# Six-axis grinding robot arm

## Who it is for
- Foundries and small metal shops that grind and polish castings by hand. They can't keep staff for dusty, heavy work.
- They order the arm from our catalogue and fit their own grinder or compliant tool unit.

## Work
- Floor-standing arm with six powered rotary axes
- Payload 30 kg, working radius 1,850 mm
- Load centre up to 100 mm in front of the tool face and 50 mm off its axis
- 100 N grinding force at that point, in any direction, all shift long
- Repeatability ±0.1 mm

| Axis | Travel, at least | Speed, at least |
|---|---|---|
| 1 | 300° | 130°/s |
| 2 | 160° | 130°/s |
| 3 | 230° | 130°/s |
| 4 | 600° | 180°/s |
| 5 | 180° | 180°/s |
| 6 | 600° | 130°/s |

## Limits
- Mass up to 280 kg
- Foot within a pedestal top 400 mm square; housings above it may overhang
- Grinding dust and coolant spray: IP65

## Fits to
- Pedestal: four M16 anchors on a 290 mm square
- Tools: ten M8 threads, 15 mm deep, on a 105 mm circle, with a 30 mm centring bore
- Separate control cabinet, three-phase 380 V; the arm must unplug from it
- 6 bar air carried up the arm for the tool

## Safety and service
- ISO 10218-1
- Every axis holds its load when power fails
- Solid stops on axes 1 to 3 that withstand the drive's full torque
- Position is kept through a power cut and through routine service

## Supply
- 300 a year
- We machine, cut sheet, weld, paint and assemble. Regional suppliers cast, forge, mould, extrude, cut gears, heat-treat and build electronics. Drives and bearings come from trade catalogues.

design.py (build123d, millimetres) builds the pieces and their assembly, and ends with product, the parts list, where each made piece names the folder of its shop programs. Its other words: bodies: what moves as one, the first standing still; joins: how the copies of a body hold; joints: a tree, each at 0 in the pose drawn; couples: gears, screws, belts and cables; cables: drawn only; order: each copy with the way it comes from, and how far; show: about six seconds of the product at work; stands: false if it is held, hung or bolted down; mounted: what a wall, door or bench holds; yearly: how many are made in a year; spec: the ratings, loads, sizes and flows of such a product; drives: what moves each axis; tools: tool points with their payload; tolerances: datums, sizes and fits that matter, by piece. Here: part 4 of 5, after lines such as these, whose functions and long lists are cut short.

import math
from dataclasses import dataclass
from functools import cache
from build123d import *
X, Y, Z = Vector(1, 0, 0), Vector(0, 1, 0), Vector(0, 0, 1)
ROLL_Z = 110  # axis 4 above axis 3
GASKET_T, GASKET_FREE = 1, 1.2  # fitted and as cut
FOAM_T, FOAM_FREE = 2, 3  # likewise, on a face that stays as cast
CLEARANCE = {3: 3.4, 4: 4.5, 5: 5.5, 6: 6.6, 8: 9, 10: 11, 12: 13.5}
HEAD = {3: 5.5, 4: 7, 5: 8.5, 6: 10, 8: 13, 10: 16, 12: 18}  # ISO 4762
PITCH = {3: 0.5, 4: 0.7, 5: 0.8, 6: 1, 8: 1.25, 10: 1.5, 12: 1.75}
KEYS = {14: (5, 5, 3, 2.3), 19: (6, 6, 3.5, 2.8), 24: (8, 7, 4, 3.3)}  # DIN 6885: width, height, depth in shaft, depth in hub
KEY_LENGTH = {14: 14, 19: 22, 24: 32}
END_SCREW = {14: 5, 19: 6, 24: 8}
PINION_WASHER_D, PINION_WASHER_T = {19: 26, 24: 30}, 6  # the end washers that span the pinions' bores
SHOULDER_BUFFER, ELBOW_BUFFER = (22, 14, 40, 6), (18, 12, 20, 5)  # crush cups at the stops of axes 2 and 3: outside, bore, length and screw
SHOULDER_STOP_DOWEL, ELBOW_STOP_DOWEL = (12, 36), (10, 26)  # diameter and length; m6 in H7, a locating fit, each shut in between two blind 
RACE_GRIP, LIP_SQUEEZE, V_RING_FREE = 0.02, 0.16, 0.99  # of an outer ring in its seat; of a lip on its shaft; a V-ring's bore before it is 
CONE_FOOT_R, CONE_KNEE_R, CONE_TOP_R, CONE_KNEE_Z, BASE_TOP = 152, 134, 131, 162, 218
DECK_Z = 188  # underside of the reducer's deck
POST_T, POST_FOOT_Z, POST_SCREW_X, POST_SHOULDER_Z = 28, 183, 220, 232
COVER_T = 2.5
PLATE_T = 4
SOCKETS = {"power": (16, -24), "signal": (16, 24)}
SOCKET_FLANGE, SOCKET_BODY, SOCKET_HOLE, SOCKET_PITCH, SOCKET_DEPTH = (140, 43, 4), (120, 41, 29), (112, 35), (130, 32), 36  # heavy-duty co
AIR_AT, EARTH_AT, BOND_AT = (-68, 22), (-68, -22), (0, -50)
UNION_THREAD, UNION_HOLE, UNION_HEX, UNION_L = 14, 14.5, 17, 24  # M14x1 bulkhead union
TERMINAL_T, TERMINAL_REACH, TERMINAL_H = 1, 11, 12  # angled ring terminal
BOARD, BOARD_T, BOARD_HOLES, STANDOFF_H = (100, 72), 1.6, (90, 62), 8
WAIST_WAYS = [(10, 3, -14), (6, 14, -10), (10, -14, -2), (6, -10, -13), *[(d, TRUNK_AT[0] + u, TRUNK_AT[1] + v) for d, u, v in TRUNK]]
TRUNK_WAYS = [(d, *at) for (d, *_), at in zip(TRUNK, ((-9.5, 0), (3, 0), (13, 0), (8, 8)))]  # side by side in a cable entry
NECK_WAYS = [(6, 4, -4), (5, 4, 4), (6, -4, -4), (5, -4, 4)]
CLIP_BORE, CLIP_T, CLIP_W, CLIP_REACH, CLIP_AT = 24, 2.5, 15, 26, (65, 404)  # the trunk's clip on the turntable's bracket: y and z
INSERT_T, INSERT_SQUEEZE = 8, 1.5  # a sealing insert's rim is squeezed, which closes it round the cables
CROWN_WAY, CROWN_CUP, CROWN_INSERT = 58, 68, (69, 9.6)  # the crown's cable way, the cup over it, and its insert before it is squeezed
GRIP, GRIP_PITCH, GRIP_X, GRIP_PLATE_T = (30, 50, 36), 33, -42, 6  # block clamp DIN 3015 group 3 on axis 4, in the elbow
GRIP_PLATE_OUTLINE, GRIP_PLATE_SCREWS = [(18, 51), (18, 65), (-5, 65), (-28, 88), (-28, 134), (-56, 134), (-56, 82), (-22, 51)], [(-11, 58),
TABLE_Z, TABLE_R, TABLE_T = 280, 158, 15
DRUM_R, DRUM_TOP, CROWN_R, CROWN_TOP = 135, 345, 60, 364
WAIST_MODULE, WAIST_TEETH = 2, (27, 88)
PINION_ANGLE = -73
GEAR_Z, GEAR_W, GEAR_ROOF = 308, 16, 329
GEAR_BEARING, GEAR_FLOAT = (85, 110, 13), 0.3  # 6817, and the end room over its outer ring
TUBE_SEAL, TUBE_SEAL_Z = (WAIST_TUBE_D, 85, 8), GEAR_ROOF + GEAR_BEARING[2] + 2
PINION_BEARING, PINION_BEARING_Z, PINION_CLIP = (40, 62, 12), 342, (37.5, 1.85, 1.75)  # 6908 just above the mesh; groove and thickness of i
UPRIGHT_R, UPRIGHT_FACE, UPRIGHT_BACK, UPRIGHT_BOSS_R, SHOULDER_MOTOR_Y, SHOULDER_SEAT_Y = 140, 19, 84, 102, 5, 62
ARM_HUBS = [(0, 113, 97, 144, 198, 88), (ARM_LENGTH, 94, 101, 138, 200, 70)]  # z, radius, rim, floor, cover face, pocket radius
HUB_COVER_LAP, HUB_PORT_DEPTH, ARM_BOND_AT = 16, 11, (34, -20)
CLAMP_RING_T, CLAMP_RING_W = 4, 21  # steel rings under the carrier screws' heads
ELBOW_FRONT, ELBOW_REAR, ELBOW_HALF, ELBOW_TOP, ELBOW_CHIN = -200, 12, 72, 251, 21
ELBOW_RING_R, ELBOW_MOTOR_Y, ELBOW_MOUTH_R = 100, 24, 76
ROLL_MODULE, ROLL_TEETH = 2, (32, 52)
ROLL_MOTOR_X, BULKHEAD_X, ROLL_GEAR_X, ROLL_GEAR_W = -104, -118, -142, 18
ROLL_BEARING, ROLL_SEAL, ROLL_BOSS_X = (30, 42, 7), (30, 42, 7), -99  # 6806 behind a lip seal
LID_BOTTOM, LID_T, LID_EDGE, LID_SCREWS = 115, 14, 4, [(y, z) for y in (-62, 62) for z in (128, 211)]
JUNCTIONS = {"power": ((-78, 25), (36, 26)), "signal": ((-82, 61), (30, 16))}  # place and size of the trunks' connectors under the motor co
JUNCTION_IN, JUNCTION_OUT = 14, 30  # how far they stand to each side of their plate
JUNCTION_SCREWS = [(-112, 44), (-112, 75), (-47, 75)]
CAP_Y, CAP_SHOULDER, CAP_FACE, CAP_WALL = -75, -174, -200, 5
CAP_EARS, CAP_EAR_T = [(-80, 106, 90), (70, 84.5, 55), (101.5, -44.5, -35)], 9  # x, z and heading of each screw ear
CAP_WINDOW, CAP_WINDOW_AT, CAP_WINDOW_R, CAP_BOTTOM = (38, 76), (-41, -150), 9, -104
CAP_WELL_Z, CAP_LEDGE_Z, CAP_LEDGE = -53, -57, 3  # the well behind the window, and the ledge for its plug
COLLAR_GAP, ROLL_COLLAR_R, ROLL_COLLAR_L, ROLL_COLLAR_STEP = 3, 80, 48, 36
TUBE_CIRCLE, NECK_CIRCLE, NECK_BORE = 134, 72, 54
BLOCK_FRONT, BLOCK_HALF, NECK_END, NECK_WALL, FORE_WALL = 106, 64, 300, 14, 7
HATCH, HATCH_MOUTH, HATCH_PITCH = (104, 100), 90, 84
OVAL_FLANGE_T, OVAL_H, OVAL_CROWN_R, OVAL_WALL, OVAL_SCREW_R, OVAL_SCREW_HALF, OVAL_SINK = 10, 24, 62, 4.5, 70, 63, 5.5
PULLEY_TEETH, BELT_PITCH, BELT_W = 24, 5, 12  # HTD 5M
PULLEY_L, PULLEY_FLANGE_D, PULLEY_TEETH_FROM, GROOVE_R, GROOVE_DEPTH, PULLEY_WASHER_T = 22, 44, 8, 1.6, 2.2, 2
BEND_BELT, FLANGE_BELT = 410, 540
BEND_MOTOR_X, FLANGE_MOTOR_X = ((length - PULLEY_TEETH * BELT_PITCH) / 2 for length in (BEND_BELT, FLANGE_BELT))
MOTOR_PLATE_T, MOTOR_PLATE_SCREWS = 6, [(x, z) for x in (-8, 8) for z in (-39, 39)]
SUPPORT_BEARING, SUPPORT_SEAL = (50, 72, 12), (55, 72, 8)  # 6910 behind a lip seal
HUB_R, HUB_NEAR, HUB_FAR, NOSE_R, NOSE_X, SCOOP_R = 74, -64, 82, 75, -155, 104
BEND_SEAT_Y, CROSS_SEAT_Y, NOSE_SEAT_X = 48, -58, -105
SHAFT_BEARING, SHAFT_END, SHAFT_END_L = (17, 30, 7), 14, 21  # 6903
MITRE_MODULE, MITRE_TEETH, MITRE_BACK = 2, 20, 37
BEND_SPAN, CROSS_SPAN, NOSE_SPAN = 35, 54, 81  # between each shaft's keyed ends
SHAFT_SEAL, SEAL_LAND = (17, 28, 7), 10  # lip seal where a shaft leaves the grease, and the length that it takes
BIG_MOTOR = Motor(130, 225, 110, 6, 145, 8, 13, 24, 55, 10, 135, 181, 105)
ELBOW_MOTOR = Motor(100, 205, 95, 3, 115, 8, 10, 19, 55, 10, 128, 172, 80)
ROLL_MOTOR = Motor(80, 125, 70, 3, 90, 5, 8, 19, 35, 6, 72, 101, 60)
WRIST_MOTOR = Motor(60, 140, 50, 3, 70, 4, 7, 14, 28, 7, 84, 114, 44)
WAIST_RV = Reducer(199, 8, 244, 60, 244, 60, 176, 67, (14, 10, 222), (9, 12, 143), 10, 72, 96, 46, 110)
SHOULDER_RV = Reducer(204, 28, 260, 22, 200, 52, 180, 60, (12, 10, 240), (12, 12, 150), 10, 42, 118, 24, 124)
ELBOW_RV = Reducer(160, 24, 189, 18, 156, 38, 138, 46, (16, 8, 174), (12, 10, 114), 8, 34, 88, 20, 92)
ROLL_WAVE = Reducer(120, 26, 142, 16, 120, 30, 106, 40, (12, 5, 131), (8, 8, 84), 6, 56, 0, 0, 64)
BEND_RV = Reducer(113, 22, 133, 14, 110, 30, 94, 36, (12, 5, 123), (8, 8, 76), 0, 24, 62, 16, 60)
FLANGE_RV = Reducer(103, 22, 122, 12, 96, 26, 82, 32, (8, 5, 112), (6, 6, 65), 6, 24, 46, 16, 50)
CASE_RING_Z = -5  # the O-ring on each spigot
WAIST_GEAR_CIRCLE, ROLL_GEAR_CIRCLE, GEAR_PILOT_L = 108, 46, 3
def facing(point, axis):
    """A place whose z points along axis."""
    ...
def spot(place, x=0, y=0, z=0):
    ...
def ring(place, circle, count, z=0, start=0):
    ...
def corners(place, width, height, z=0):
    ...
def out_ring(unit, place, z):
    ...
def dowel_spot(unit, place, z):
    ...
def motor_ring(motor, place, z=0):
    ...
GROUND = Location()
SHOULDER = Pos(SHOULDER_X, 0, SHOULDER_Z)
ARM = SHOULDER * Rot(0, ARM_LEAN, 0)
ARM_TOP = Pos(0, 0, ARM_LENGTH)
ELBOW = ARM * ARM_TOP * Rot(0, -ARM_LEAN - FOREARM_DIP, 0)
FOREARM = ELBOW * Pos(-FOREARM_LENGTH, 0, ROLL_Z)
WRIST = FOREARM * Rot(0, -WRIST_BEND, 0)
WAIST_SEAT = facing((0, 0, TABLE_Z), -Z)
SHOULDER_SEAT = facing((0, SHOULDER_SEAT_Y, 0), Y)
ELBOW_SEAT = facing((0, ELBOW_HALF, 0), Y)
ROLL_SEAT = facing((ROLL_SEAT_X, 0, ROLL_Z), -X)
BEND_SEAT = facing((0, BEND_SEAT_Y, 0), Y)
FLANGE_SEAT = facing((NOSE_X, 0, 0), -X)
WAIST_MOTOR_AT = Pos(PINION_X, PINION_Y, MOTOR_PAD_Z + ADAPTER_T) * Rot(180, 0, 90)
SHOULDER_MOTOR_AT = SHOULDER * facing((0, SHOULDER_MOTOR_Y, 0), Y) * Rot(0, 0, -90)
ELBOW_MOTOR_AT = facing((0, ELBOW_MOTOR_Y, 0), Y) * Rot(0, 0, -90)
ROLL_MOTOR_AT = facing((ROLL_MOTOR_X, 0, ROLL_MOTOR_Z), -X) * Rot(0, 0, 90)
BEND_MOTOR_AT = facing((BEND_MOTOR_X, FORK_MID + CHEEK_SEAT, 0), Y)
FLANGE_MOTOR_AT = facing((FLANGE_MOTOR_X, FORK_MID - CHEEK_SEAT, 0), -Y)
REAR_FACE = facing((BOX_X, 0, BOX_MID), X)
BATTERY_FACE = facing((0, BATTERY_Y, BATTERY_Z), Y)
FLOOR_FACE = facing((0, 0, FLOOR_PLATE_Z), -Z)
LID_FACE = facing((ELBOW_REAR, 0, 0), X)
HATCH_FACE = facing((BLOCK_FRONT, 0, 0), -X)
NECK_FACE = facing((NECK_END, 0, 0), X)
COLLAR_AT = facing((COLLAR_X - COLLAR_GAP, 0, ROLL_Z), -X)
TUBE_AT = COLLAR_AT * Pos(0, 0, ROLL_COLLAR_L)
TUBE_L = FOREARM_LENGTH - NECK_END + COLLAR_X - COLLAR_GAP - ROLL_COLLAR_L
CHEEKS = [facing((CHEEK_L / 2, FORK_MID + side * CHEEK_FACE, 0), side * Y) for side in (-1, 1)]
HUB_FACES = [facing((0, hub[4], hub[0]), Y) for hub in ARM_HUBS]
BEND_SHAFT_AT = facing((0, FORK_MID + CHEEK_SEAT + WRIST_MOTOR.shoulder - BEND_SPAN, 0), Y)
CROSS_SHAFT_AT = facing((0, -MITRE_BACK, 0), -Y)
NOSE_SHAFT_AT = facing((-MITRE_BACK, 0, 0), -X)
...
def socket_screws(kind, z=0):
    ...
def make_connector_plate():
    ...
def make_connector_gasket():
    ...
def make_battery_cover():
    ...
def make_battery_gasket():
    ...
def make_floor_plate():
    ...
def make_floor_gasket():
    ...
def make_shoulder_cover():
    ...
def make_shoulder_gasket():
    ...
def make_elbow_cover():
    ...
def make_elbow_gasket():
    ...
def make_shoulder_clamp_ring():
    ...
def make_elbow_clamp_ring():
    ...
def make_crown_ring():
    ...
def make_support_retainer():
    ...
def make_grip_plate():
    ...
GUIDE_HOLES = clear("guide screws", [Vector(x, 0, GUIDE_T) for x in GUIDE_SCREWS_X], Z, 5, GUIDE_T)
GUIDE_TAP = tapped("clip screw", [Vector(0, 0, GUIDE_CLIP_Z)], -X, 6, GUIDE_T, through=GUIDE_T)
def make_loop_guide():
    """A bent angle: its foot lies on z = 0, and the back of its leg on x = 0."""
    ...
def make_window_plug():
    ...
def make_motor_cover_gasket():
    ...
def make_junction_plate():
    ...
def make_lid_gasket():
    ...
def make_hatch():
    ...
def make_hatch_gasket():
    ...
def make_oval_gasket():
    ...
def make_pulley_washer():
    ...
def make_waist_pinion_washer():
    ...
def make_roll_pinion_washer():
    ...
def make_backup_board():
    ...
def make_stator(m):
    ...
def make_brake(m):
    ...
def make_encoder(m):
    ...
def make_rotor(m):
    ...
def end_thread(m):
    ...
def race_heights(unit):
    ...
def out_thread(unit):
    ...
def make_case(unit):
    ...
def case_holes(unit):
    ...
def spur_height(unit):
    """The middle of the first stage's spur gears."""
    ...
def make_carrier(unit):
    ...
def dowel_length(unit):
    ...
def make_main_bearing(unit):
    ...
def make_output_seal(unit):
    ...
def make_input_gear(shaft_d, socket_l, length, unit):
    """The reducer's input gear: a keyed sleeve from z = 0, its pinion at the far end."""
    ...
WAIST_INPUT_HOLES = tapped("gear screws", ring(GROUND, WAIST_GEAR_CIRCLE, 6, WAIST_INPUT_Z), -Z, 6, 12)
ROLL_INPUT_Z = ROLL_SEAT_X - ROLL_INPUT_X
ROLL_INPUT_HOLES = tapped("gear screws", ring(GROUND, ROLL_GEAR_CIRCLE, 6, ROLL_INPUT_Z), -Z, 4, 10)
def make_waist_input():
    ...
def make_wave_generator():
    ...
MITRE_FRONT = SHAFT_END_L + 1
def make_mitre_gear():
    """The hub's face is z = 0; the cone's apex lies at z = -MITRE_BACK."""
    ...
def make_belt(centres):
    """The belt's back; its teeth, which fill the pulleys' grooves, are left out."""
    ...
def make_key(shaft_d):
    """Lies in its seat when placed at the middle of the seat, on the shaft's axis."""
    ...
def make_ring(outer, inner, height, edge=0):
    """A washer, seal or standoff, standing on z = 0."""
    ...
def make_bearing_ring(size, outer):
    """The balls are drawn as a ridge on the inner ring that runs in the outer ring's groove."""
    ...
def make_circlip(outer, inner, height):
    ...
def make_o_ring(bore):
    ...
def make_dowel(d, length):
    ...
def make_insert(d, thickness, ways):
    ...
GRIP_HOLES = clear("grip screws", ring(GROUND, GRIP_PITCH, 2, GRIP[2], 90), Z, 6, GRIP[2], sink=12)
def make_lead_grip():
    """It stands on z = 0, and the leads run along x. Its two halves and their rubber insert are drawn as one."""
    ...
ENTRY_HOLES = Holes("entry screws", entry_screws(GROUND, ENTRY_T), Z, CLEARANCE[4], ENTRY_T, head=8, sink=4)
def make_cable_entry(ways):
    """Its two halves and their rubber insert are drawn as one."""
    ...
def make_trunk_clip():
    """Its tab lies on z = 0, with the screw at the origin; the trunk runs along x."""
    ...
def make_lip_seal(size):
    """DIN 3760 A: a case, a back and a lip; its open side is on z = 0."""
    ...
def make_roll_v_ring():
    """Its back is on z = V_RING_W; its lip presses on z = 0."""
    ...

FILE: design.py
@cache
def make_screw(standard, d, length):
    """The head bears on z = 0 and the shank points to -z."""
    top = {"ISO4762": d, "ISO7380": 0.55 * d, "ISO4026": 0}[standard]
    head = {"ISO4762": [(HEAD[d] / 2, 0), (HEAD[d] / 2, 0.9 * d), (HEAD[d] / 2 - 0.08 * d, d)], "ISO7380": [(0.95 * d, 0), (0.95 * d, 0.1 * d), (0.8 * d, 0.3 * d), (0.4 * d, top)], "ISO4026": []}[standard]
    with BuildPart() as screw:
        turn([(0, -length), (d / 2 - 0.5, -length), (d / 2, 0.5 - length), (d / 2, 0), *head, (0, top)])
        with BuildSketch(Plane.XY.offset(top)):
            RegularPolygon(0.4 * d if standard == "ISO4762" else 0.27 * d, 6, major_radius=False)
        extrude(amount=-0.4 * d, mode=Mode.SUBTRACT)
    return screw.part


@cache
def make_receptacle():
    (length, width, height), inside = SOCKET_BODY, [size - 1 for size in SOCKET_HOLE]
    with BuildPart() as socket:
        add(plate(rounded(SOCKET_FLANGE[:2], 4), SOCKET_FLANGE[2], [(corners(GROUND, *SOCKET_PITCH), CLEARANCE[4])]))
        extrude(rounded((length, width), 5), height)
        extrude(rounded(inside, 3), -SOCKET_DEPTH)  # the insert and its cable grip
        extrude(shape_of(box_outline(*inside), 3, Plane.XY.offset(height)), -14, mode=Mode.SUBTRACT)
        block((length / 2 - 10, length / 2 - 2), (4, 8), (height - 14, height - 2))  # key
    return socket.part


@cache
def make_nut(thread, flats, height):
    with BuildPart() as nut:
        with BuildSketch():
            RegularPolygon(flats / 2, 6, major_radius=False)
            Circle(thread / 2, mode=Mode.SUBTRACT)
        extrude(amount=height)
    return nut.part


@cache
def make_air_fitting():
    with BuildPart() as fitting:
        add(make_nut(6, UNION_HEX, 4))
        turn(Round([(UNION_THREAD, -UNION_L, 0), (12, 0, 11)], [(6, -UNION_L, 11)]).profile())
    return fitting.part


@cache
def make_terminal():
    with BuildPart() as terminal:
        with BuildSketch():
            Circle(6)
            Rectangle(TERMINAL_REACH, 5, align=(Align.MIN, Align.CENTER))
            Circle(3.2, mode=Mode.SUBTRACT)
        extrude(amount=TERMINAL_T)
        rod(5.5, 0, TERMINAL_H, Pos(TERMINAL_REACH, 0))
    return terminal.part


def make_junction(kind):
    """A trunk's socket, snapped into the plate on z = 0 from below, with the motors' plug on it."""
    length, width = (size - 0.3 for size in JUNCTIONS[kind][1])
    with BuildPart() as junction:
        extrude(shape_of(box_outline(length, width), 1, Plane.XY.offset(-JUNCTION_IN)), JUNCTION_IN + JUNCTION_OUT)
        block((-length / 3, length / 3), (-width / 2 - 2, width / 2 + 2), (-2, 0))  # collar
        for side in (-1, 1):  # barbs on springy wings
            barb = [(side * (width / 2 - 0.5), COVER_T), (side * (width / 2 + 0.7), COVER_T), (side * (width / 2 - 0.5), COVER_T + 5)]
            extrude(shape_of(barb, plane=Plane.YZ), 4, both=True)
            block((-length / 3, length / 3), (side * (width / 2 - 1), side * (width / 2 - 2)), (0, JUNCTION_OUT / 2), Mode.SUBTRACT)
    return junction.part


# ---- Where the drives lie ----
ARM_SHOULDER_SEAT, ARM_ELBOW_SEAT = ARM * SHOULDER_SEAT, ARM * ARM_TOP * ELBOW_SEAT
REDUCERS = {  # unit, place of the case, place of the carrier
    "Waist": (WAIST_RV, WAIST_SEAT, WAIST_SEAT),
    "Shoulder": (SHOULDER_RV, SHOULDER * SHOULDER_SEAT, ARM_SHOULDER_SEAT),
    "Elbow": (ELBOW_RV, ELBOW * ELBOW_SEAT, ARM_ELBOW_SEAT),
    "Roll": (ROLL_WAVE, ELBOW * ROLL_SEAT, ELBOW * ROLL_SEAT),
    "Bend": (BEND_RV, WRIST * BEND_SEAT, FOREARM * BEND_SEAT),
    "Flange": (FLANGE_RV, WRIST * FLANGE_SEAT, WRIST * FLANGE_SEAT),
}
MOTOR_1, MOTOR_2, MOTOR_3, MOTOR_4 = WAIST_MOTOR_AT, SHOULDER_MOTOR_AT, ELBOW * ELBOW_MOTOR_AT, ELBOW * ROLL_MOTOR_AT
PLATE_5, PLATE_6 = FOREARM * BEND_MOTOR_AT, FOREARM * FLANGE_MOTOR_AT
MOTOR_5, MOTOR_6 = PLATE_5 * Rot(0, 0, -90), PLATE_6 * Rot(0, 0, 90)


def lift(place, z):
    return place * Pos(0, 0, z)


def flip(place, z=0):
    return place * Pos(0, 0, z) * Rot(180, 0, 0)


HUB_1, HUB_2, HUB_3, HUB_4, HUB_5, HUB_6 = (lift(at, m.shoulder) for at, m in zip((MOTOR_1, MOTOR_2, MOTOR_3, MOTOR_4, MOTOR_5, MOTOR_6), (BIG_MOTOR, BIG_MOTOR, ELBOW_MOTOR, ROLL_MOTOR, WRIST_MOTOR, WRIST_MOTOR)))
WAIST_MESH = PINION_ANGLE + (180 + (PINION_ANGLE + 270) * WAIST_TEETH[0]) / WAIST_TEETH[1]
CENTRE_GEAR_AT = Pos(0, 0, GEAR_Z) * Rot(0, 0, WAIST_MESH)
WAIST_INPUT_AT = flip(CENTRE_GEAR_AT, TABLE_Z - GEAR_Z)
WAVE_AT = ELBOW * ROLL_SEAT * Rot(0, 0, 180 / ROLL_TEETH[1])
ROLL_GEAR_AT = flip(WAVE_AT, ROLL_INPUT_Z + GEAR_PILOT_L)
BEND_SHAFT, CROSS_SHAFT, NOSE_SEATED = FOREARM * BEND_SHAFT_AT, WRIST * CROSS_SHAFT_AT, WRIST * NOSE_SHAFT_AT
NOSE_SHAFT = NOSE_SEATED * Rot(0, 0, 180 / MITRE_TEETH)
SHAFTS = [(BEND_SHAFT, BEND_SPAN), (CROSS_SHAFT, CROSS_SPAN), (NOSE_SHAFT, NOSE_SPAN)]
PULLEYS = [HUB_5, lift(BEND_SHAFT, BEND_SPAN), HUB_6, lift(CROSS_SHAFT, CROSS_SPAN)]
SUN_2 = SHOULDER_SEAT_Y + spur_height(SHOULDER_RV) + 5 - SHOULDER_MOTOR_Y - BIG_MOTOR.shoulder
SUN_3 = ELBOW_HALF + spur_height(ELBOW_RV) + 4 - ELBOW_MOTOR_Y - ELBOW_MOTOR.shoulder
SUN_5 = spot(BEND_SHAFT_AT).Y - BEND_SEAT_Y - spur_height(BEND_RV) + 3
SUN_6 = spur_height(FLANGE_RV) + 3 - NOSE_X - MITRE_BACK - NOSE_SPAN
SHAFT_BEARINGS = [lift(at, z) for at, span in SHAFTS for z in (seal_land(span), span - SHAFT_BEARING[2])]
ROLL_SEAL_AT = ELBOW * facing((BULKHEAD_X, 0, ROLL_Z), X)
ROLL_BEARING_AT = lift(ROLL_SEAL_AT, ROLL_SEAL[2])
SLEEVE_AT = FOREARM * CROSS_SHAFT_AT
COLLAR, TUBE, FLANGE = ELBOW * COLLAR_AT, ELBOW * TUBE_AT, WRIST * FLANGE_AT
CONNECTOR_PLATE, BATTERY_LID, FLOOR_PLATE = (lift(face, GASKET_T) for face in (REAR_FACE, BATTERY_FACE, FLOOR_FACE))
BOARD_AT = flip(BATTERY_LID, COVER_T - STANDOFF_H)
HUB_COVERS = [lift(ARM * face, GASKET_T) for face in HUB_FACES]
OVAL_COVERS = [lift(FOREARM * cheek, GASKET_T) for cheek in CHEEKS]
LID, HATCH_AT = lift(ELBOW * LID_FACE, GASKET_T), lift(FOREARM * HATCH_FACE, FOAM_T)
UNIONS = [(CONNECTOR_PLATE * Pos(*AIR_AT), PLATE_T), (LID * Pos(*AIR_OUTLET), LID_T - AIR_SINK)]  # inner face, wall
EARTH_STUD, BOND = flip(CONNECTOR_PLATE * Pos(*EARTH_AT)), flip(Pos(*BOND_AT, DECK_Z))
CLAMP_RINGS = [ARM * facing((0, floor, z), Y) for z, _, _, floor, *_ in ARM_HUBS]
ARM_BOND = ARM * facing((ARM_BOND_AT[0], ARM_HUBS[0][3], ARM_BOND_AT[1]), Y) * Rot(0, 0, 225)
TERMINALS = [EARTH_STUD, lift(EARTH_STUD, TERMINAL_T) * Rot(0, 0, 90), BOND, lift(BOND, TERMINAL_T) * Rot(0, 0, 180), ARM_BOND]
POST_AT = facing((0, POST_T / 2, 0), -Y)
DOG_AT = flip(Pos(0, 0, TABLE_Z))
SHOULDER_CUPS, ELBOW_CUPS = [SHOULDER_STOP_AT * at for at in STOP_BUFFERS], [ELBOW * at for at in ELBOW_BUFFERS]
PINION_BEARING_AT = lift(HUB_1, PINION_SHOULDER - PINION_BEARING[2])
CROWN_RING = Pos(0, 0, CROWN_TOP)
RETAINER = lift(SLEEVE_AT, JOURNAL_TO)
GUIDE, GRIP_PLATE = ELBOW * GUIDE_SEAT, ELBOW * GRIP_SEAT
GUIDE_CLIP_AT = GUIDE * Location(Plane(GUIDE_TAP.points[0], x_dir=-Z, z_dir=-X))
GRIP_AT = GRIP_PLATE * Pos(GRIP_X, ROLL_Z, GRIP_PLATE_T)
ENTRIES = [*[lift(cover, COVER_T) for cover in HUB_COVERS], ELBOW * ELBOW_ENTRY_AT]
JUNCTION_PLATE = ELBOW * JUNCTION_SEAT


def under(cover, fitted=GASKET_T, free=GASKET_FREE):
    """The place of a cover's gasket, which is squeezed from both sides."""
    return lift(cover, -(fitted + free) / 2)


def heads(frame, holes):
    """Where the screws of a group of clearance holes bear."""
    return [frame * facing(p - holes.axis * holes.sink, holes.axis) for p in holes.points]


def on(frame, points):
    return [frame * Pos(p) for p in points]


def cut_named(cuts, name):
    return next(f for f in cuts if f.name == name)


def plugs(frame, cuts):
    """The plugs of a piece's grease ports, each just under its face."""
    return [lift(at, -0.5) for f in cuts if f.name.endswith(("inlet", "outlet")) for at in heads(frame, f)]


def case_heads(name):
    return heads(REDUCERS[name][1], case_holes(REDUCERS[name][0]))


CAP, BUTTON, PLUG = "ISO4762", "ISO7380", "ISO4026"
# Cap screws are class 12.9. Every screw goes in with thread locker, which also seals the through threads and the plugs; it is not drawn
SCREWS = {  # standard, thread, length, places
    "Waist carrier screw": (CAP, 12, 45, heads(GROUND, cut_named(BASE_CUTS, "carrier screws"))),
    "Floor plate screw": (BUTTON, 5, 10, on(FLOOR_PLATE, floor_screws(GROUND, COVER_T))),
    "Connector plate screw": (BUTTON, 5, 12, on(CONNECTOR_PLATE, rear_screws(GROUND, PLATE_T))),
    "Receptacle screw": (BUTTON, 4, 8, on(CONNECTOR_PLATE, [p for kind in SOCKETS for p in socket_screws(kind, PLATE_T + SOCKET_FLANGE[2])])),
    "Earth screw": (CAP, 6, 16, on(CONNECTOR_PLATE, [(*EARTH_AT, PLATE_T)])),
    "Bonding screw": (CAP, 6, 10, [lift(BOND, 2 * TERMINAL_T), lift(ARM_BOND, TERMINAL_T)]),
    "Trunk clip screw": (CAP, 6, 12, [lift(at, CLIP_T) for at in (TRUNK_CLIP_AT, GUIDE_CLIP_AT)]),
    "Loop guide screw": (CAP, 5, 10, heads(GUIDE, GUIDE_HOLES)),
    "Crown screw": (BUTTON, 4, 8, on(lift(CROWN_RING, COVER_T), CROWN_SCREWS)),
    "Lead grip screw": (CAP, 6, 30, heads(GRIP_AT, GRIP_HOLES)),
    "Grip plate screw": (CAP, 5, 16, on(lift(GRIP_PLATE, GRIP_PLATE_T), GRIP_PLATE_SCREWS)),
    "Shoulder buffer screw": (CAP, SHOULDER_BUFFER[3], 12, [lift(at, cup_floor(SHOULDER_BUFFER)) for at in SHOULDER_CUPS]),
    "Elbow buffer screw": (CAP, ELBOW_BUFFER[3], 12, [lift(at, cup_floor(ELBOW_BUFFER)) for at in ELBOW_CUPS]),
    "Entry screw": (CAP, 4, 20, [at for entry in ENTRIES for at in heads(entry, ENTRY_HOLES)]),
    "Battery cover screw": (BUTTON, 5, 10, on(BATTERY_LID, battery_screws(GROUND, COVER_T))),
    "Board screw": (CAP, 3, 6, on(BOARD_AT, corners(GROUND, *BOARD_HOLES, BOARD_T))),
    "Stop post screw": (CAP, 12, 60, heads(POST_AT, STOP_POST_CUTS[1])),
    "Waist case screw": (CAP, 10, 60, case_heads("Waist")),

    "Centre gear screw": (BUTTON, 6, 20, heads(CENTRE_GEAR_AT, CENTRE_GEAR_CUTS[0])),
    "Dog screw": (CAP, 10, 50, heads(DOG_AT, DOG_CUTS[0])),
    "Waist motor screw": (CAP, 8, 45, [flip(at) for at in on(MOTOR_1, motor_ring(BIG_MOTOR, GROUND, -BIG_MOTOR.flange_t))]),
    "Waist pinion screw": (CAP, 8, 65, [lift(HUB_1, PINION_WASHER_Z + PINION_WASHER_T)]),
    "Shoulder case screw": (CAP, 10, 40, case_heads("Shoulder")),
    "Shoulder motor screw": (CAP, 8, 25, [flip(at) for at in on(MOTOR_2, motor_ring(BIG_MOTOR, GROUND, -BIG_MOTOR.flange_t))]),
    "Shoulder input screw": (CAP, 8, 65, [lift(HUB_2, SUN_2)]),
    "Shoulder stop screw": (CAP, 12, 45, heads(SHOULDER_STOP_AT, SHOULDER_STOP_CUTS[0])),
    "Shoulder carrier screw": (CAP, 12, 45, on(CLAMP_RINGS[0], out_ring(SHOULDER_RV, GROUND, CLAMP_RING_T))),
    "Elbow carrier screw": (CAP, 10, 40, on(CLAMP_RINGS[1], out_ring(ELBOW_RV, GROUND, CLAMP_RING_T))),
    "Hub cover screw": (BUTTON, 5, 12, [at for k, cover in enumerate(HUB_COVERS) for at in on(cover, hub_cover_screws(k, GROUND, COVER_T))]),
    "Elbow stop screw": (CAP, 10, 35, heads(ARM * ELBOW_STOP_AT, ELBOW_STOP_CUTS[0])),
    "Junction screw": (BUTTON, 4, 10, on(JUNCTION_PLATE, [(*p, COVER_T) for p in JUNCTION_SCREWS])),
    "Elbow motor screw": (CAP, 8, 25, [flip(at) for at in on(MOTOR_3, motor_ring(ELBOW_MOTOR, GROUND, -ELBOW_MOTOR.flange_t))]),
    "Motor cover screw": (CAP, 5, 20, [ELBOW * facing(p, -Y) for p in cap_screws(CAP_Y - CAP_EAR_T)]),
    "Elbow case screw": (CAP, 8, 35, case_heads("Elbow")),
    "Elbow input screw": (CAP, 6, 40, [lift(HUB_3, SUN_3)]),
    "Roll gear screw": (CAP, 4, 45, heads(ROLL_GEAR_AT, ROLL_GEAR_CUTS[0])),
    "Roll case screw": (CAP, 5, 25, case_heads("Roll")),
    "Roll pinion screw": (CAP, 6, 20, [lift(HUB_4, ROLL_PINION_L + PINION_WASHER_T)]),
    "Roll motor screw": (CAP, 5, 16, [flip(at) for at in on(MOTOR_4, motor_ring(ROLL_MOTOR, GROUND, -ROLL_MOTOR.flange_t))]),
    "Lid screw": (CAP, 5, 16, heads(LID, LID_CUTS[0])),
    "Roll collar screw": (CAP, 8, 35, heads(COLLAR, ROLL_COLLAR_CUTS[0])),
    "Tube screw": (CAP, 8, 25, heads(TUBE, FOREARM_TUBE_CUTS[0])),
    "Neck screw": (CAP, 8, 30, [flip(at) for at in on(FOREARM * NECK_FACE, ring(GROUND, NECK_CIRCLE, 8, -NECK_WALL, 22.5))]),
    "Hatch screw": (BUTTON, 4, 10, on(HATCH_AT, corners(GROUND, HATCH_PITCH, HATCH_PITCH, COVER_T))),
    "Wrist motor screw": (CAP, 4, 12, [flip(at) for motor in (MOTOR_5, MOTOR_6) for at in on(motor, motor_ring(WRIST_MOTOR, GROUND, -WRIST_MOTOR.flange_t))]),
    "Motor plate screw": (CAP, 5, 16, [at for frame in (PLATE_5, PLATE_6) for at in on(frame, [(*p, MOTOR_PLATE_T) for p in MOTOR_PLATE_SCREWS])]),
    "Pulley screw": (BUTTON, 5, 12, [lift(at, PULLEY_L + PULLEY_WASHER_T) for at in PULLEYS]),
    "Oval cover screw": (CAP, 5, 16, [at for cover in OVAL_COVERS for at in on(cover, oval_screws(GROUND, OVAL_FLANGE_T - OVAL_SINK))]),
    "Bend case screw": (CAP, 5, 25, case_heads("Bend")),
    "Bend carrier screw": (CAP, BEND_RV.out_screws[1], 35, heads(BEND_SHAFT, BEND_CARTRIDGE_CUTS[0])),
    "Bend input screw": (CAP, 5, 30, [flip(BEND_SHAFT, -SUN_5)]),
    "Cross cartridge screw": (CAP, 5, 12, heads(CROSS_SHAFT, CROSS_CARTRIDGE_CUTS[0])),
    "Nose cartridge screw": (CAP, 5, 16, heads(NOSE_SEATED, NOSE_CARTRIDGE_CUTS[0])),
    "Mitre screw": (CAP, 5, 12, [flip(at, -MITRE_FRONT - 2) for at in (CROSS_SHAFT, NOSE_SHAFT)]),
    "Flange input screw": (CAP, 5, 50, [lift(NOSE_SHAFT, NOSE_SPAN + SUN_6)]),
    "Flange case screw": (CAP, 5, 30, heads(WRIST * FLANGE_SEAT, SEAL_RING_CUTS[0])),
    "Tool flange screw": (CAP, 6, 16, heads(FLANGE, TOOL_FLANGE_CUTS[1])),
    "Sleeve screw": (CAP, 4, 16, heads(lift(SLEEVE_AT, COVER_T), SUPPORT_SLEEVE_CUTS[0])),
    "Zero plug": (PLUG, 8, 8, heads(FOREARM, cut_named(FOREARM_CUTS, "zero plug"))),
    "Grease plug": (PLUG, 8, 8, [*plugs(GROUND, BASE_CUTS + TURNTABLE_CUTS), *plugs(ARM, UPPER_ARM_CUTS), *plugs(ELBOW, ELBOW_CUTS), *plugs(FOREARM, FOREARM_PORTS),
                                 *plugs(WRIST, WRIST_PORTS), *plugs(FLANGE, TOOL_FLANGE_CUTS)]),
}


def screws(name):
    standard, thread, length, places = SCREWS[name]
    return [at * make_screw(standard, thread, length) for at in places]


def case(name):
    return REDUCERS[name][1] * make_case(REDUCERS[name][0])


def carrier(name):
    return REDUCERS[name][2] * make_carrier(REDUCERS[name][0])


def main_bearings(name):
    unit, at, _ = REDUCERS[name]
    return [lift(at, z) * make_main_bearing(unit) for z in race_heights(unit)]


def output_seal(name):
    return REDUCERS[name][1] * make_output_seal(REDUCERS[name][0])


def case_o_ring(name):
    unit, at, _ = REDUCERS[name]
    return lift(at, CASE_RING_Z) * make_o_ring(unit.spigot - 3.6)


def face_ring(name):
    unit, _, at = REDUCERS[name]
    return lift(at, unit.face - 0.8) * make_o_ring(unit.ring)


def dowel(name):
    unit, _, at = REDUCERS[name]
    return at * Pos(dowel_spot(unit, GROUND, unit.face - dowel_length(unit) / 2)[0]) * make_dowel(unit.dowel, dowel_length(unit))


def key(hub, shaft_d):
    return lift(hub, key_middle(shaft_d)) * make_key(shaft_d)


if __name__ == "__main__":
    assembly = Compound(children=[
        make_base(),  # Base-1
        Pos(0, 0, DECK_Z) * make_waist_tube(),  # Waist tube-1
        under(FLOOR_PLATE) * make_floor_gasket(),  # Floor gasket-1
        FLOOR_PLATE * make_floor_plate(),  # Floor plate-1
        under(CONNECTOR_PLATE) * make_connector_gasket(),  # Connector gasket-1
        CONNECTOR_PLATE * make_connector_plate(),  # Connector plate-1
        CONNECTOR_PLATE * Pos(*SOCKETS["power"], PLATE_T) * make_receptacle(),  # Power receptacle-1
        CONNECTOR_PLATE * Pos(*SOCKETS["signal"], PLATE_T) * make_receptacle(),  # Signal receptacle-1
        *[lift(at, wall) * make_air_fitting() for at, wall in UNIONS],  # Air fitting
        *[flip(at) * make_nut(UNION_THREAD, UNION_HEX, 4) for at, _ in UNIONS],  # Air fitting nut
        *[at * make_terminal() for at in TERMINALS],  # Earth terminal
        lift(EARTH_STUD, 2 * TERMINAL_T) * make_nut(6, 10, 5.2),  # Earth nut-1
        under(BATTERY_LID) * make_battery_gasket(),  # Battery gasket-1
        BATTERY_LID * make_battery_cover(),  # Battery cover-1
        *[flip(at) * make_ring(4.2, 3, STANDOFF_H) for at in on(BATTERY_LID, corners(GROUND, *BOARD_HOLES, COVER_T))],  # Standoff
        BOARD_AT * make_backup_board(),  # Backup board-1
        POST_AT * make_stop_post(),  # Stop post-1
        case("Waist"),  # Waist case-1
        carrier("Waist"),  # Waist carrier-1
        *main_bearings("Waist"),  # Waist main bearing
        output_seal("Waist"),  # Waist output seal-1
        face_ring("Waist"),  # Waist O-ring-1
        case_o_ring("Waist"),  # Waist case ring-1
        dowel("Waist"),  # Waist dowel-1
        case("Shoulder"),  # Shoulder case-1
        carrier("Shoulder"),  # Shoulder carrier-1
        *main_bearings("Shoulder"),  # Shoulder main bearing
        output_seal("Shoulder"),  # Shoulder output seal-1
        face_ring("Shoulder"),  # Shoulder O-ring-1
        case_o_ring("Shoulder"),  # Shoulder case ring-1
        dowel("Shoulder"),  # Shoulder dowel-1
        case("Elbow"),  # Elbow case-1
        carrier("Elbow"),  # Elbow carrier-1
        *main_bearings("Elbow"),  # Elbow main bearing
        output_seal("Elbow"),  # Elbow output seal-1
        face_ring("Elbow"),  # Elbow O-ring-1
        case_o_ring("Elbow"),  # Elbow case ring-1
        dowel("Elbow"),  # Elbow dowel-1
        case("Roll"),  # Roll case-1
        carrier("Roll"),  # Roll carrier-1
        *main_bearings("Roll"),  # Roll main bearing
        output_seal("Roll"),  # Roll output seal-1
        face_ring("Roll"),  # Roll O-ring-1
        case_o_ring("Roll"),  # Roll case ring-1
        dowel("Roll"),  # Roll dowel-1
        case("Bend"),  # Bend case-1
        carrier("Bend"),  # Bend carrier-1
        *main_bearings("Bend"),  # Bend main bearing
        output_seal("Bend"),  # Bend output seal-1
        face_ring("Bend"),  # Bend O-ring-1
        case_o_ring("Bend"),  # Bend case ring-1
        case("Flange"),  # Flange case-1
        carrier("Flange"),  # Flange carrier-1
        *main_bearings("Flange"),  # Flange main bearing
        output_seal("Flange"),  # Flange output seal-1
        face_ring("Flange"),  # Flange O-ring-1
        case_o_ring("Flange"),  # Flange case ring-1
        dowel("Flange"),  # Flange dowel-1
        WAIST_INPUT_AT * make_waist_input(),  # Waist input-1
        HUB_2 * make_input_gear(BIG_MOTOR.shaft, BIG_MOTOR.shaft_l - BIG_MOTOR.shoulder, SUN_2, SHOULDER_RV),  # Shoulder input-1
        HUB_3 * make_input_gear(ELBOW_MOTOR.shaft, ELBOW_MOTOR.shaft_l - ELBOW_MOTOR.shoulder, SUN_3, ELBOW_RV),  # Elbow input-1
        WAVE_AT * make_wave_generator(),  # Roll input-1
        flip(BEND_SHAFT) * make_input_gear(SHAFT_END, SHAFT_END_L, SUN_5, BEND_RV),  # Bend input-1
        lift(NOSE_SHAFT, NOSE_SPAN) * make_input_gear(SHAFT_END, SHAFT_END_L, SUN_6, FLANGE_RV),  # Flange input-1
        *[at * make_stator(BIG_MOTOR) for at in (MOTOR_1, MOTOR_2)],  # Big stator
        *[at * make_brake(BIG_MOTOR) for at in (MOTOR_1, MOTOR_2)],  # Big brake
        *[at * make_encoder(BIG_MOTOR) for at in (MOTOR_1, MOTOR_2)],  # Big encoder
        *[at * make_rotor(BIG_MOTOR) for at in (MOTOR_1, MOTOR_2)],  # Big rotor
        MOTOR_3 * make_stator(ELBOW_MOTOR),  # Elbow stator-1
        MOTOR_3 * make_brake(ELBOW_MOTOR),  # Elbow brake-1
        MOTOR_3 * make_encoder(ELBOW_MOTOR),  # Elbow encoder-1
        MOTOR_3 * make_rotor(ELBOW_MOTOR),  # Elbow rotor-1
        MOTOR_4 * make_stator(ROLL_MOTOR),  # Roll stator-1
        MOTOR_4 * make_brake(ROLL_MOTOR),  # Roll brake-1
        MOTOR_4 * make_encoder(ROLL_MOTOR),  # Roll encoder-1
        MOTOR_4 * make_rotor(ROLL_MOTOR),  # Roll rotor-1
        *[at * make_stator(WRIST_MOTOR) for at in (MOTOR_5, MOTOR_6)],  # Wrist stator
        *[at * make_brake(WRIST_MOTOR) for at in (MOTOR_5, MOTOR_6)],  # Wrist brake
        *[at * make_encoder(WRIST_MOTOR) for at in (MOTOR_5, MOTOR_6)],  # Wrist encoder
        *[at * make_rotor(WRIST_MOTOR) for at in (MOTOR_5, MOTOR_6)],  # Wrist rotor
        *[lift(at, -0.8) * make_o_ring(BIG_MOTOR.spigot + 4) for at in (MOTOR_1, MOTOR_2)],  # Motor O-ring
        *[key(at, BIG_MOTOR.shaft) for at in (HUB_1, HUB_2)],  # Large key
        *[key(at, ELBOW_MOTOR.shaft) for at in (HUB_3, HUB_4)],  # Middle key
        *[key(at, SHAFT_END) for at in (*PULLEYS, flip(BEND_SHAFT), flip(CROSS_SHAFT), flip(NOSE_SHAFT), lift(NOSE_SHAFT, NOSE_SPAN))],  # Small key
        make_turntable(),  # Turntable-1
        Pos(0, 0, BASE_TOP - 0.4) * make_ring(WAIST_RV.flange + 15, WAIST_RV.flange * V_RING_FREE, 5, 0.8),  # Waist V-ring-1
        CENTRE_GEAR_AT * make_centre_gear(),  # Centre gear-1
        Pos(0, 0, GEAR_ROOF) * make_bearing_ring(GEAR_BEARING, False),  # Gear bearing inner-1
        Pos(0, 0, GEAR_ROOF) * make_bearing_ring(GEAR_BEARING, True),  # Gear bearing outer-1
        Pos(0, 0, TUBE_SEAL_Z) * make_lip_seal(TUBE_SEAL),  # Tube seal-1
        lift(CROWN_RING, (CROWN_INSERT[1] - INSERT_T) / 2) * make_insert(*CROWN_INSERT, WAIST_WAYS),  # Crown insert-1
        CROWN_RING * make_crown_ring(),  # Crown ring-1
        DOG_AT * make_stop_dog(),  # Stop dog-1
        MOTOR_1 * make_motor_adapter(),  # Motor adapter-1
        HUB_1 * make_waist_pinion(),  # Waist pinion-1
        lift(HUB_1, PINION_WASHER_Z) * make_waist_pinion_washer(),  # Waist pinion washer-1
        PINION_BEARING_AT * make_bearing_ring(PINION_BEARING, False),  # Pinion bearing inner-1
        PINION_BEARING_AT * make_bearing_ring(PINION_BEARING, True),  # Pinion bearing outer-1
        flip(PINION_BEARING_AT) * make_circlip(46, PINION_CLIP[0], PINION_CLIP[2]),  # Pinion circlip-1
        SHOULDER_STOP_AT * make_shoulder_stop(),  # Shoulder stop-1
        *[at * make_dowel(*SHOULDER_STOP_DOWEL) for at in on(lift(SHOULDER_STOP_AT, -SHOULDER_STOP_DOWEL[1] / 2), STOP_DOWELS)],  # Shoulder stop dowel
        *[at * make_shoulder_buffer() for at in SHOULDER_CUPS],  # Shoulder buffer
        *[at * make_trunk_clip() for at in (TRUNK_CLIP_AT, GUIDE_CLIP_AT)],  # Trunk clip
        ARM * make_upper_arm(),  # Upper arm-1
        CLAMP_RINGS[0] * make_shoulder_clamp_ring(),  # Shoulder clamp ring-1
        CLAMP_RINGS[1] * make_elbow_clamp_ring(),  # Elbow clamp ring-1
        under(HUB_COVERS[0]) * make_shoulder_gasket(),  # Shoulder gasket-1
        HUB_COVERS[0] * make_shoulder_cover(),  # Shoulder cover-1
        under(HUB_COVERS[1]) * make_elbow_gasket(),  # Elbow gasket-1
        HUB_COVERS[1] * make_elbow_cover(),  # Elbow cover-1
        ENTRIES[0] * make_cable_entry(TRUNK_WAYS),  # Shoulder entry-1
        *[at * make_cable_entry(TRUNK_WAYS[:3]) for at in ENTRIES[1:]],  # Elbow entry
        ARM * ELBOW_STOP_AT * make_elbow_stop(),  # Elbow stop-1
        *[at * make_dowel(*ELBOW_STOP_DOWEL) for at in on(lift(ARM * ELBOW_STOP_AT, -ELBOW_STOP_DOWEL[1] / 2 - 3), ELBOW_STOP_PINS)],  # Elbow stop dowel
        ELBOW * make_elbow_housing(),  # Elbow housing-1
        *[at * make_elbow_buffer() for at in ELBOW_CUPS],  # Elbow buffer
        GUIDE * make_loop_guide(),  # Loop guide-1
        GRIP_PLATE * make_grip_plate(),  # Grip plate-1
        GRIP_AT * make_lead_grip(),  # Lead grip-1
        ELBOW * make_motor_cover(),  # Motor cover-1
        under(ELBOW * CAP_SEAT, FOAM_T, FOAM_FREE) * make_motor_cover_gasket(),  # Motor cover gasket-1
        ELBOW * facing((*CAP_WINDOW_AT, CAP_LEDGE_Z), -Z) * make_window_plug(),  # Window plug-1
        JUNCTION_PLATE * make_junction_plate(),  # Junction plate-1
        JUNCTION_PLATE * Pos(*JUNCTIONS["power"][0]) * make_junction("power"),  # Power junction-1
        JUNCTION_PLATE * Pos(*JUNCTIONS["signal"][0]) * make_junction("signal"),  # Signal junction-1
        under(LID) * make_lid_gasket(),  # Lid gasket-1
        LID * make_elbow_lid(),  # Elbow lid-1
        HUB_4 * make_roll_pinion(),  # Roll pinion-1
        lift(HUB_4, ROLL_PINION_L) * make_roll_pinion_washer(),  # Roll pinion washer-1
        ROLL_GEAR_AT * make_roll_gear(),  # Roll gear-1
        ROLL_BEARING_AT * make_bearing_ring(ROLL_BEARING, False),  # Roll bearing inner-1
        ROLL_BEARING_AT * make_bearing_ring(ROLL_BEARING, True),  # Roll bearing outer-1
        ROLL_SEAL_AT * make_lip_seal(ROLL_SEAL),  # Roll tube seal-1
        COLLAR * make_roll_collar(),  # Roll collar-1
        lift(COLLAR, -COLLAR_GAP) * make_roll_v_ring(),  # Roll V-ring-1
        COLLAR * make_roll_tube(),  # Roll tube-1
        TUBE * make_forearm_tube(),  # Forearm tube-1
        *[at * make_dowel(6, 14) for at in on(TUBE, ring(GROUND, TUBE_CIRCLE, 1, -7, 22.5) + ring(GROUND, NECK_CIRCLE + 12, 1, TUBE_L - 7))],  # Tube dowel
        FOREARM * make_forearm(),  # Forearm-1
        lift(FOREARM * NECK_FACE, -2) * make_insert(NECK_BORE + 2 * INSERT_SQUEEZE, INSERT_T, NECK_WAYS),  # Neck insert-1
        under(HATCH_AT, FOAM_T, FOAM_FREE) * make_hatch_gasket(),  # Hatch gasket-1
        HATCH_AT * make_hatch(),  # Hatch-1
        *[under(at) * make_oval_gasket() for at in OVAL_COVERS],  # Oval gasket
        *[at * make_oval_cover() for at in OVAL_COVERS],  # Oval cover
        *[at * make_motor_plate() for at in (PLATE_5, PLATE_6)],  # Motor plate
        *[at * make_pulley() for at in PULLEYS],  # Pulley
        *[lift(at, PULLEY_L) * make_pulley_washer() for at in PULLEYS],  # Pulley washer
        PULLEYS[1] * make_belt(BEND_MOTOR_X),  # Bend belt-1
        lift(FOREARM * CROSS_SHAFT_AT, CROSS_SPAN) * make_belt(FLANGE_MOTOR_X),  # Flange belt-1
        BEND_SHAFT * make_bend_cartridge(),  # Bend cartridge-1
        BEND_SHAFT * make_bend_shaft(),  # Bend shaft-1
        CROSS_SHAFT * make_cross_cartridge(),  # Cross cartridge-1
        CROSS_SHAFT * make_cross_shaft(),  # Cross shaft-1
        NOSE_SEATED * make_nose_cartridge(),  # Nose cartridge-1
        NOSE_SHAFT * make_nose_shaft(),  # Nose shaft-1

        *[at * make_bearing_ring(SHAFT_BEARING, False) for at in SHAFT_BEARINGS],  # Shaft bearing inner
        *[at * make_bearing_ring(SHAFT_BEARING, True) for at in SHAFT_BEARINGS],  # Shaft bearing outer
        *[lift(at, span) * make_circlip(CLIP_GROOVE[0], CLIP_CLEAR, 1.2) for at, span in SHAFTS],  # Bore circlip
        *[lift(at, SEAL_NOSE) * make_lip_seal(SHAFT_SEAL) for at in (BEND_SHAFT, CROSS_SHAFT)],  # Shaft seal
        SLEEVE_AT * make_support_sleeve(),  # Support sleeve-1
        lift(SLEEVE_AT, JOURNAL_FROM) * make_bearing_ring(SUPPORT_BEARING, False),  # Support bearing inner-1
        lift(SLEEVE_AT, JOURNAL_FROM) * make_bearing_ring(SUPPORT_BEARING, True),  # Support bearing outer-1
        lift(SLEEVE_AT, SLEEVE_FROM) * make_lip_seal(SUPPORT_SEAL),  # Support seal-1
        RETAINER * make_support_retainer(),  # Support retainer-1
        *[at * make_mitre_gear() for at in (CROSS_SHAFT, NOSE_SHAFT)],  # Mitre gear
        *[flip(at, -MITRE_FRONT) * make_ring(18, 5.5, 2) for at in (CROSS_SHAFT, NOSE_SHAFT)],  # Mitre washer
        WRIST * make_wrist_body(),  # Wrist body-1
        WRIST * FLANGE_SEAT * make_seal_ring(),  # Seal ring-1
        FLANGE * make_tool_flange(),  # Tool flange-1
        *screws("Waist carrier screw"),  # Waist carrier screw
        *screws("Floor plate screw"),  # Floor plate screw
        *screws("Connector plate screw"),  # Connector plate screw
        *screws("Receptacle screw"),  # Receptacle screw
        *screws("Earth screw"),  # Earth screw
        *screws("Bonding screw"),  # Bonding screw
        *screws("Battery cover screw"),  # Battery cover screw
        *screws("Board screw"),  # Board screw
        *screws("Stop post screw"),  # Stop post screw
        *screws("Waist case screw"),  # Waist case screw
        *screws("Centre gear screw"),  # Centre gear screw
        *screws("Dog screw"),  # Dog screw
        *screws("Waist motor screw"),  # Waist motor screw
        *screws("Waist pinion screw"),  # Waist pinion screw
        *screws("Shoulder case screw"),  # Shoulder case screw
        *screws("Shoulder motor screw"),  # Shoulder motor screw
        *screws("Shoulder input screw"),  # Shoulder input screw
        *screws("Shoulder stop screw"),  # Shoulder stop screw
        *screws("Shoulder carrier screw"),  # Shoulder carrier screw
        *screws("Elbow carrier screw"),  # Elbow carrier screw
        *screws("Hub cover screw"),  # Hub cover screw
        *screws("Elbow stop screw"),  # Elbow stop screw
        *screws("Junction screw"),  # Junction screw
        *screws("Elbow motor screw"),  # Elbow motor screw
        *screws("Motor cover screw"),  # Motor cover screw
        *screws("Elbow case screw"),  # Elbow case screw
        *screws("Elbow input screw"),  # Elbow input screw
        *screws("Roll gear screw"),  # Roll gear screw
        *screws("Roll case screw"),  # Roll case screw
        *screws("Roll pinion screw"),  # Roll pinion screw
        *screws("Roll motor screw"),  # Roll motor screw
        *screws("Lid screw"),  # Lid screw
        *screws("Roll collar screw"),  # Roll collar screw
        *screws("Tube screw"),  # Tube screw
        *screws("Neck screw"),  # Neck screw
        *screws("Hatch screw"),  # Hatch screw
        *screws("Wrist motor screw"),  # Wrist motor screw
        *screws("Motor plate screw"),  # Motor plate screw
        *screws("Pulley screw"),  # Pulley screw
        *screws("Oval cover screw"),  # Oval cover screw
        *screws("Bend case screw"),  # Bend case screw
        *screws("Bend carrier screw"),  # Bend carrier screw
        *screws("Bend input screw"),  # Bend input screw
        *screws("Cross cartridge screw"),  # Cross cartridge screw
        *screws("Nose cartridge screw"),  # Nose cartridge screw
        *screws("Mitre screw"),  # Mitre screw
        *screws("Flange input screw"),  # Flange input screw
        *screws("Flange case screw"),  # Flange case screw
        *screws("Tool flange screw"),  # Tool flange screw
        *screws("Trunk clip screw"),  # Trunk clip screw
        *screws("Entry screw"),  # Entry screw
        *screws("Loop guide screw"),  # Loop guide screw
        *screws("Crown screw"),  # Crown screw
        *screws("Lead grip screw"),  # Lead grip screw
        *screws("Grip plate screw"),  # Grip plate screw
        *screws("Shoulder buffer screw"),  # Shoulder buffer screw
        *screws("Elbow buffer screw"),  # Elbow buffer screw
        *screws("Sleeve screw"),  # Sleeve screw
        *screws("Zero plug"),  # Zero plug
        *screws("Grease plug"),  # Grease plug
    ])


# ---- The product ----
GREEN, BLACK, STEEL, RUBBER = "#62cc1c paint", "black paint", "steel", "black rubber"
IRON, CAST_ALU, ALU, MILD, C45, GEAR_STEEL, NITRILE = "ductile iron", "aluminium A356", "aluminium 6061-T6", "mild steel S235", "steel C45", "alloy steel 42CrMo4", "rubber NBR"
MADE = {
    (IRON, GREEN): ["Base", "Turntable"],
    (CAST_ALU, GREEN): ["Upper arm", "Elbow housing", "Motor cover", "Forearm", "Oval cover", "Wrist body"],
    (ALU, GREEN): ["Elbow lid", "Roll collar", "Forearm tube", "Seal ring"],
    (ALU, "aluminium"): ["Pulley", "Bend cartridge", "Nose cartridge", "Motor plate"],
    ("aluminium 6061-T4", "aluminium"): ["Shoulder buffer", "Elbow buffer"],
    (ALU, "hard anodised aluminium"): ["Cross cartridge"],
    (MILD, GREEN): ["Floor plate", "Connector plate", "Battery cover", "Shoulder cover", "Elbow cover", "Hatch", "Shoulder stop", "Elbow stop", "Crown ring", "Loop guide"],
    ("structural steel S355", GREEN): ["Stop post", "Stop dog"],
    (MILD, "blackened steel"): ["Motor adapter", "Waist tube"],
    (MILD, "zinc steel"): ["Pulley washer", "Junction plate", "Grip plate", "Support retainer"],
    (C45, STEEL): ["Bend shaft", "Cross shaft", "Nose shaft", "Waist pinion washer", "Roll pinion washer"],
    (C45, "blackened steel"): ["Tool flange", "Roll tube", "Shoulder clamp ring", "Elbow clamp ring", "Support sleeve"],
    (GEAR_STEEL, STEEL): ["Waist pinion", "Centre gear", "Roll pinion", "Roll gear"],
    (NITRILE, RUBBER): ["Floor gasket", "Connector gasket", "Battery gasket", "Shoulder gasket", "Elbow gasket", "Lid gasket", "Oval gasket", "Window plug"],
    ("foam", RUBBER): ["Hatch gasket", "Motor cover gasket"],  # closed-cell
    ("FR4", "green plastic"): ["Backup board"],
}
PIECES = {name: {"folder": name.lower().replace(" ", "_"), "material": material, "finish": finish} for (material, finish), names in MADE.items() for name in names}


def bought(name, what, finish=STEEL, material="steel", **more):
    PIECES[name] = {"bought": what, "finish": finish, "material": material, **more}


def threads(*groups):
    return [{"male": False, "d": h.d, "pitch": PITCH[h.d], "from": list(p), "to": list(p - h.axis * h.depth)} for h in groups for p in h.points]


MOTORS = {  # sizes, name, grams, rated and peak N m
    "Big": (BIG_MOTOR, "AC servo motor 130 mm, 380 V 4.5 kW 3000 r/min (5000 at most), IP65, with shaft oil seal, thermal protector, 24 V 22 N m brake and absolute encoder", 14500, 14.3, 43),
    "Elbow": (ELBOW_MOTOR, "AC servo motor 100 mm, 380 V 2 kW 3000 r/min (5000 at most), IP65, with shaft oil seal, thermal protector, 24 V 12 N m brake and absolute encoder", 6600, 6.37, 19.1),
    "Roll": (ROLL_MOTOR, "AC servo motor 80 mm, 220 V 750 W 3000 r/min (6000 at most), IP65, with shaft oil seal, thermal protector, 24 V 3.2 N m brake and absolute encoder", 2900, 2.39, 7.2),
    "Wrist": (WRIST_MOTOR, "AC servo motor 60 mm, 220 V 600 W 3000 r/min (6000 at most), IP65, with thermal protector, 24 V 2 N m brake and absolute encoder", 1900, 1.91, 5.7),
}
for size, (m, what, grams, _, _) in MOTORS.items():
    bought(f"{size} stator", what, BLACK, grams=round(0.56 * grams))
    bought(f"{size} brake", what, BLACK, grams=round(0.18 * grams))
    bought(f"{size} encoder", what, BLACK, grams=round(0.04 * grams))
    bought(f"{size} rotor", what, grams=round(0.22 * grams), threads=threads(tapped("", [Vector(0, 0, m.shaft_l)], Z, END_SCREW[m.shaft], end_thread(m))))

GEARING = {  # name, grams, ratio
    "Waist": ("hollow RV cycloidal reducer 100C, ratio 36.75, 980 N m", 19500, 36.75),
    "Shoulder": ("RV cycloidal reducer size 160, ratio 156, 1600 N m", 22000, 156),
    "Elbow": ("RV cycloidal reducer size 80, ratio 121, 784 N m", 9300, 121),
    "Roll": ("hollow strain wave reducer size 32 with crossed roller bearing, ratio 80, 153 N m", 3900, 80),
    "Bend": ("RV cycloidal reducer size 25, ratio 126, 245 N m", 3800, 126),
    "Flange": ("RV cycloidal reducer size 6, ratio 121, 58 N m", 2500, 121),
}
for name, (what, grams, _) in GEARING.items():
    unit = REDUCERS[name][0]
    out = tapped("", out_ring(unit, GROUND, unit.face), Z, unit.out_screws[1], out_thread(unit))
    bought(f"{name} case", what, GREEN if name in ("Waist", "Shoulder", "Elbow") else STEEL, grams=round(0.36 * grams))
    bought(f"{name} carrier", what, grams=round(0.52 * grams), threads=threads(out))
    bought(f"{name} main bearing", what)
    bought(f"{name} output seal", what, RUBBER, NITRILE, grams=round(0.003 * grams))
    bought(f"{name} case ring", what, RUBBER, NITRILE, grams=2)
    bought(f"{name} input", what)
    PIECES[f"{name} O-ring"] = {"bought": f"ORING {unit.ring}x2", "material": NITRILE}
    if unit.dowel:
        PIECES[f"{name} dowel"] = {"bought": f"ISO2338 {unit.dowel}x{dowel_length(unit)}"}
PIECES["Waist input"]["threads"], PIECES["Roll input"]["threads"] = threads(WAIST_INPUT_HOLES), threads(ROLL_INPUT_HOLES)

for name, (standard, thread, length, _) in SCREWS.items():
    PIECES[name] = {"bought": f"{standard} M{thread}x{length}", "finish": "blackened steel"}
for name, what, grams in (("Gear bearing", "ball bearing 6817 C3, 85 x 110 x 13", 270), ("Roll bearing", "sealed ball bearing 6806-2RS, 30 x 42 x 7", 26),
                          ("Pinion bearing", "sealed ball bearing 6908-2RS C3, 40 x 62 x 12", 112),
                          ("Support bearing", "sealed ball bearing 6910-2RS, 50 x 72 x 12", 130), ("Shaft bearing", "sealed ball bearing 6903-2RS, 17 x 30 x 7", 18)):
    bought(f"{name} inner", what, grams=round(0.35 * grams))
    bought(f"{name} outer", what, grams=round(0.65 * grams))
for name, d in (("Large key", BIG_MOTOR.shaft), ("Middle key", ELBOW_MOTOR.shaft), ("Small key", SHAFT_END)):
    bought(name, f"parallel key DIN 6885 A {KEYS[d][0]}x{KEYS[d][1]}x{KEY_LENGTH[d]}")
for name, (d, length) in (("Shoulder stop dowel", SHOULDER_STOP_DOWEL), ("Elbow stop dowel", ELBOW_STOP_DOWEL)):
    bought(name, f"hardened dowel pin ISO 8734, {d} x {length}")
PIECES.update({"Standoff": {"bought": f"STANDOFF M3x{STANDOFF_H}"}, "Earth nut": {"bought": "ISO4032 M6"},
               "Tube dowel": {"bought": "ISO2338 6x14"}, "Motor O-ring": {"bought": f"ORING {BIG_MOTOR.spigot + 4}x2", "material": NITRILE}})
bought("Waist V-ring", "V-ring seal 244", RUBBER, NITRILE)
bought("Roll V-ring", "V-ring seal V-140L", RUBBER, NITRILE)
for name, size in (("Tube seal", TUBE_SEAL), ("Roll tube seal", ROLL_SEAL), ("Shaft seal", SHAFT_SEAL), ("Support seal", SUPPORT_SEAL)):
    bought(name, "radial shaft lip seal DIN 3760, {} x {} x {}".format(*size), RUBBER, NITRILE)
for name, count in (("Shoulder entry", "four"), ("Elbow entry", "three")):
    bought(name, f"split cable gland frame for {count} cables, with strain relief and face seal, IP66", "black plastic", "PA6-GF30", grams=45)
bought("Trunk clip", f"rubber-lined cable clamp DIN 3016, {CLIP_BORE} x {CLIP_W}", RUBBER, grams=20)
bought("Lead grip", "split block clamp DIN 3015 group 3, with rubber insert for four cables", "black plastic", "PA6", grams=35)
bought("Crown insert", "slit sealing insert for eight cables, {} x {}".format(*CROWN_INSERT), RUBBER, NITRILE)
bought("Neck insert", "slit sealing insert for four cables, 54 x 8", RUBBER, NITRILE)
bought("Bend belt", f"toothed belt HTD {BEND_BELT}-5M-{BELT_W}", RUBBER, "rubber CR")
bought("Flange belt", f"toothed belt HTD {FLANGE_BELT}-5M-{BELT_W}", RUBBER, "rubber CR")
bought("Mitre gear", "hardened mitre gear, module 2, 20 teeth, bore 14 with keyway", grams=110)
bought("Mitre washer", "washer DIN 440 R 5.5, 18 x 2")
bought("Bore circlip", "inverted circlip JV 30 x 1.2, without inward lugs", "blackened steel", "spring steel", flexible=True)
bought("Pinion circlip", "circlip DIN 471 40 x 1.75", "blackened steel", "spring steel", flexible=True)
bought("Power receptacle", "keyed heavy-duty receptacle 24B, modular, 500 V, 6 poles of 40 A, 20 of 16 A, 24 of 10 A and earth, IP65, with flange seal and cable grip", "aluminium", "aluminium", grams=420)
bought("Signal receptacle", "keyed heavy-duty receptacle 24B, 64 poles of 10 A, IP65, with flange seal and cable grip", "aluminium", "aluminium", grams=360)
bought("Air fitting", "push-in bulkhead union M14x1 for 6 mm hose, with its face seal", "nickel", "brass", grams=26, threads=[{"male": True, "d": UNION_THREAD, "pitch": 1, "from": [0, 0, 0], "to": [0, 0, -UNION_L]}])
bought("Air fitting nut", "lock nut M14x1, 17 across flats", "nickel", "brass", threads=[{"male": False, "d": UNION_THREAD, "pitch": 1, "from": [0, 0, 0], "to": [0, 0, 4]}])
bought("Earth terminal", "angled ring terminal M6 for 2.5 mm2", "nickel", "copper")
bought("Power junction", "keyed snap-in panel connector with its latching plug, 4 x 6 poles at 5.08 mm, 600 V 15 A", "light grey plastic", "PA6 V0", grams=45)
bought("Signal junction", "keyed snap-in panel connector with its latching plug, 4 x 10 poles at 2.5 mm, 250 V 3 A", "light grey plastic", "PA6 V0", grams=20)

COUNTS = {name: len(places) for name, (*_, places) in SCREWS.items()} | {"Standoff": 4, **{f"{name} main bearing": 2 for name in REDUCERS}}
COUNTS |= dict.fromkeys(("Shoulder buffer", "Elbow buffer", "Shoulder stop dowel", "Elbow stop dowel"), 2)


def each(*names):
    """All copies of the named pieces; a name with a number is that one copy."""
    return [copy for name in names for copy in ([name] if name[-1].isdigit() else [f"{name}-{k + 1}" for k in range(COUNTS.get(name, 1))])]


def some(name, first, last):
    return [f"{name}-{k}" for k in range(first, last + 1)]


def housing(size, k=1):
    return [f"{size} {part}-{k}" for part in ("stator", "brake", "encoder")]


def case_side(name):
    return each(f"{name} case", f"{name} case ring", f"{name} main bearing", f"{name} output seal", f"{name} case screw")


def carrier_side(name):
    return each(f"{name} carrier", f"{name} O-ring", *[f"{name} dowel"] * bool(REDUCERS[name][0].dowel))


def pulley(k):
    return [f"{name}-{k}" for name in ("Pulley", "Pulley washer", "Pulley screw", "Small key")]


def races(side, k):
    return some(f"Shaft bearing {side}", 2 * k - 1, 2 * k)


BODIES = {
    "base": each("Base", "Waist tube", "Waist carrier screw", "Grease plug-1") + carrier_side("Waist"),
    "turntable": each("Turntable", "Waist V-ring", "Gear bearing outer", "Tube seal", "Crown insert", "Stop dog", "Dog screw", "Motor adapter", "Waist motor screw", "Shoulder motor screw", "Motor O-ring-1", "Motor O-ring-2",
                      "Shoulder stop", "Shoulder stop screw", "Shoulder stop dowel", "Shoulder buffer", "Shoulder buffer screw", "Trunk clip-1", "Trunk clip screw-1", "Crown ring", "Crown screw", "Pinion bearing outer")
                 + some("Grease plug", 2, 3) + case_side("Waist") + case_side("Shoulder") + housing("Big", 1) + housing("Big", 2),
    "upper arm": each("Upper arm", "Shoulder carrier screw", "Elbow carrier screw", "Shoulder gasket", "Shoulder cover", "Elbow gasket", "Elbow cover", "Hub cover screw", "Shoulder entry", "Elbow entry-1",
                      "Elbow stop", "Elbow stop screw", "Elbow stop dowel", "Shoulder clamp ring", "Elbow clamp ring", "Earth terminal-5", "Bonding screw-2")
                 + some("Entry screw", 1, 4) + some("Grease plug", 4, 5) + carrier_side("Shoulder") + carrier_side("Elbow"),
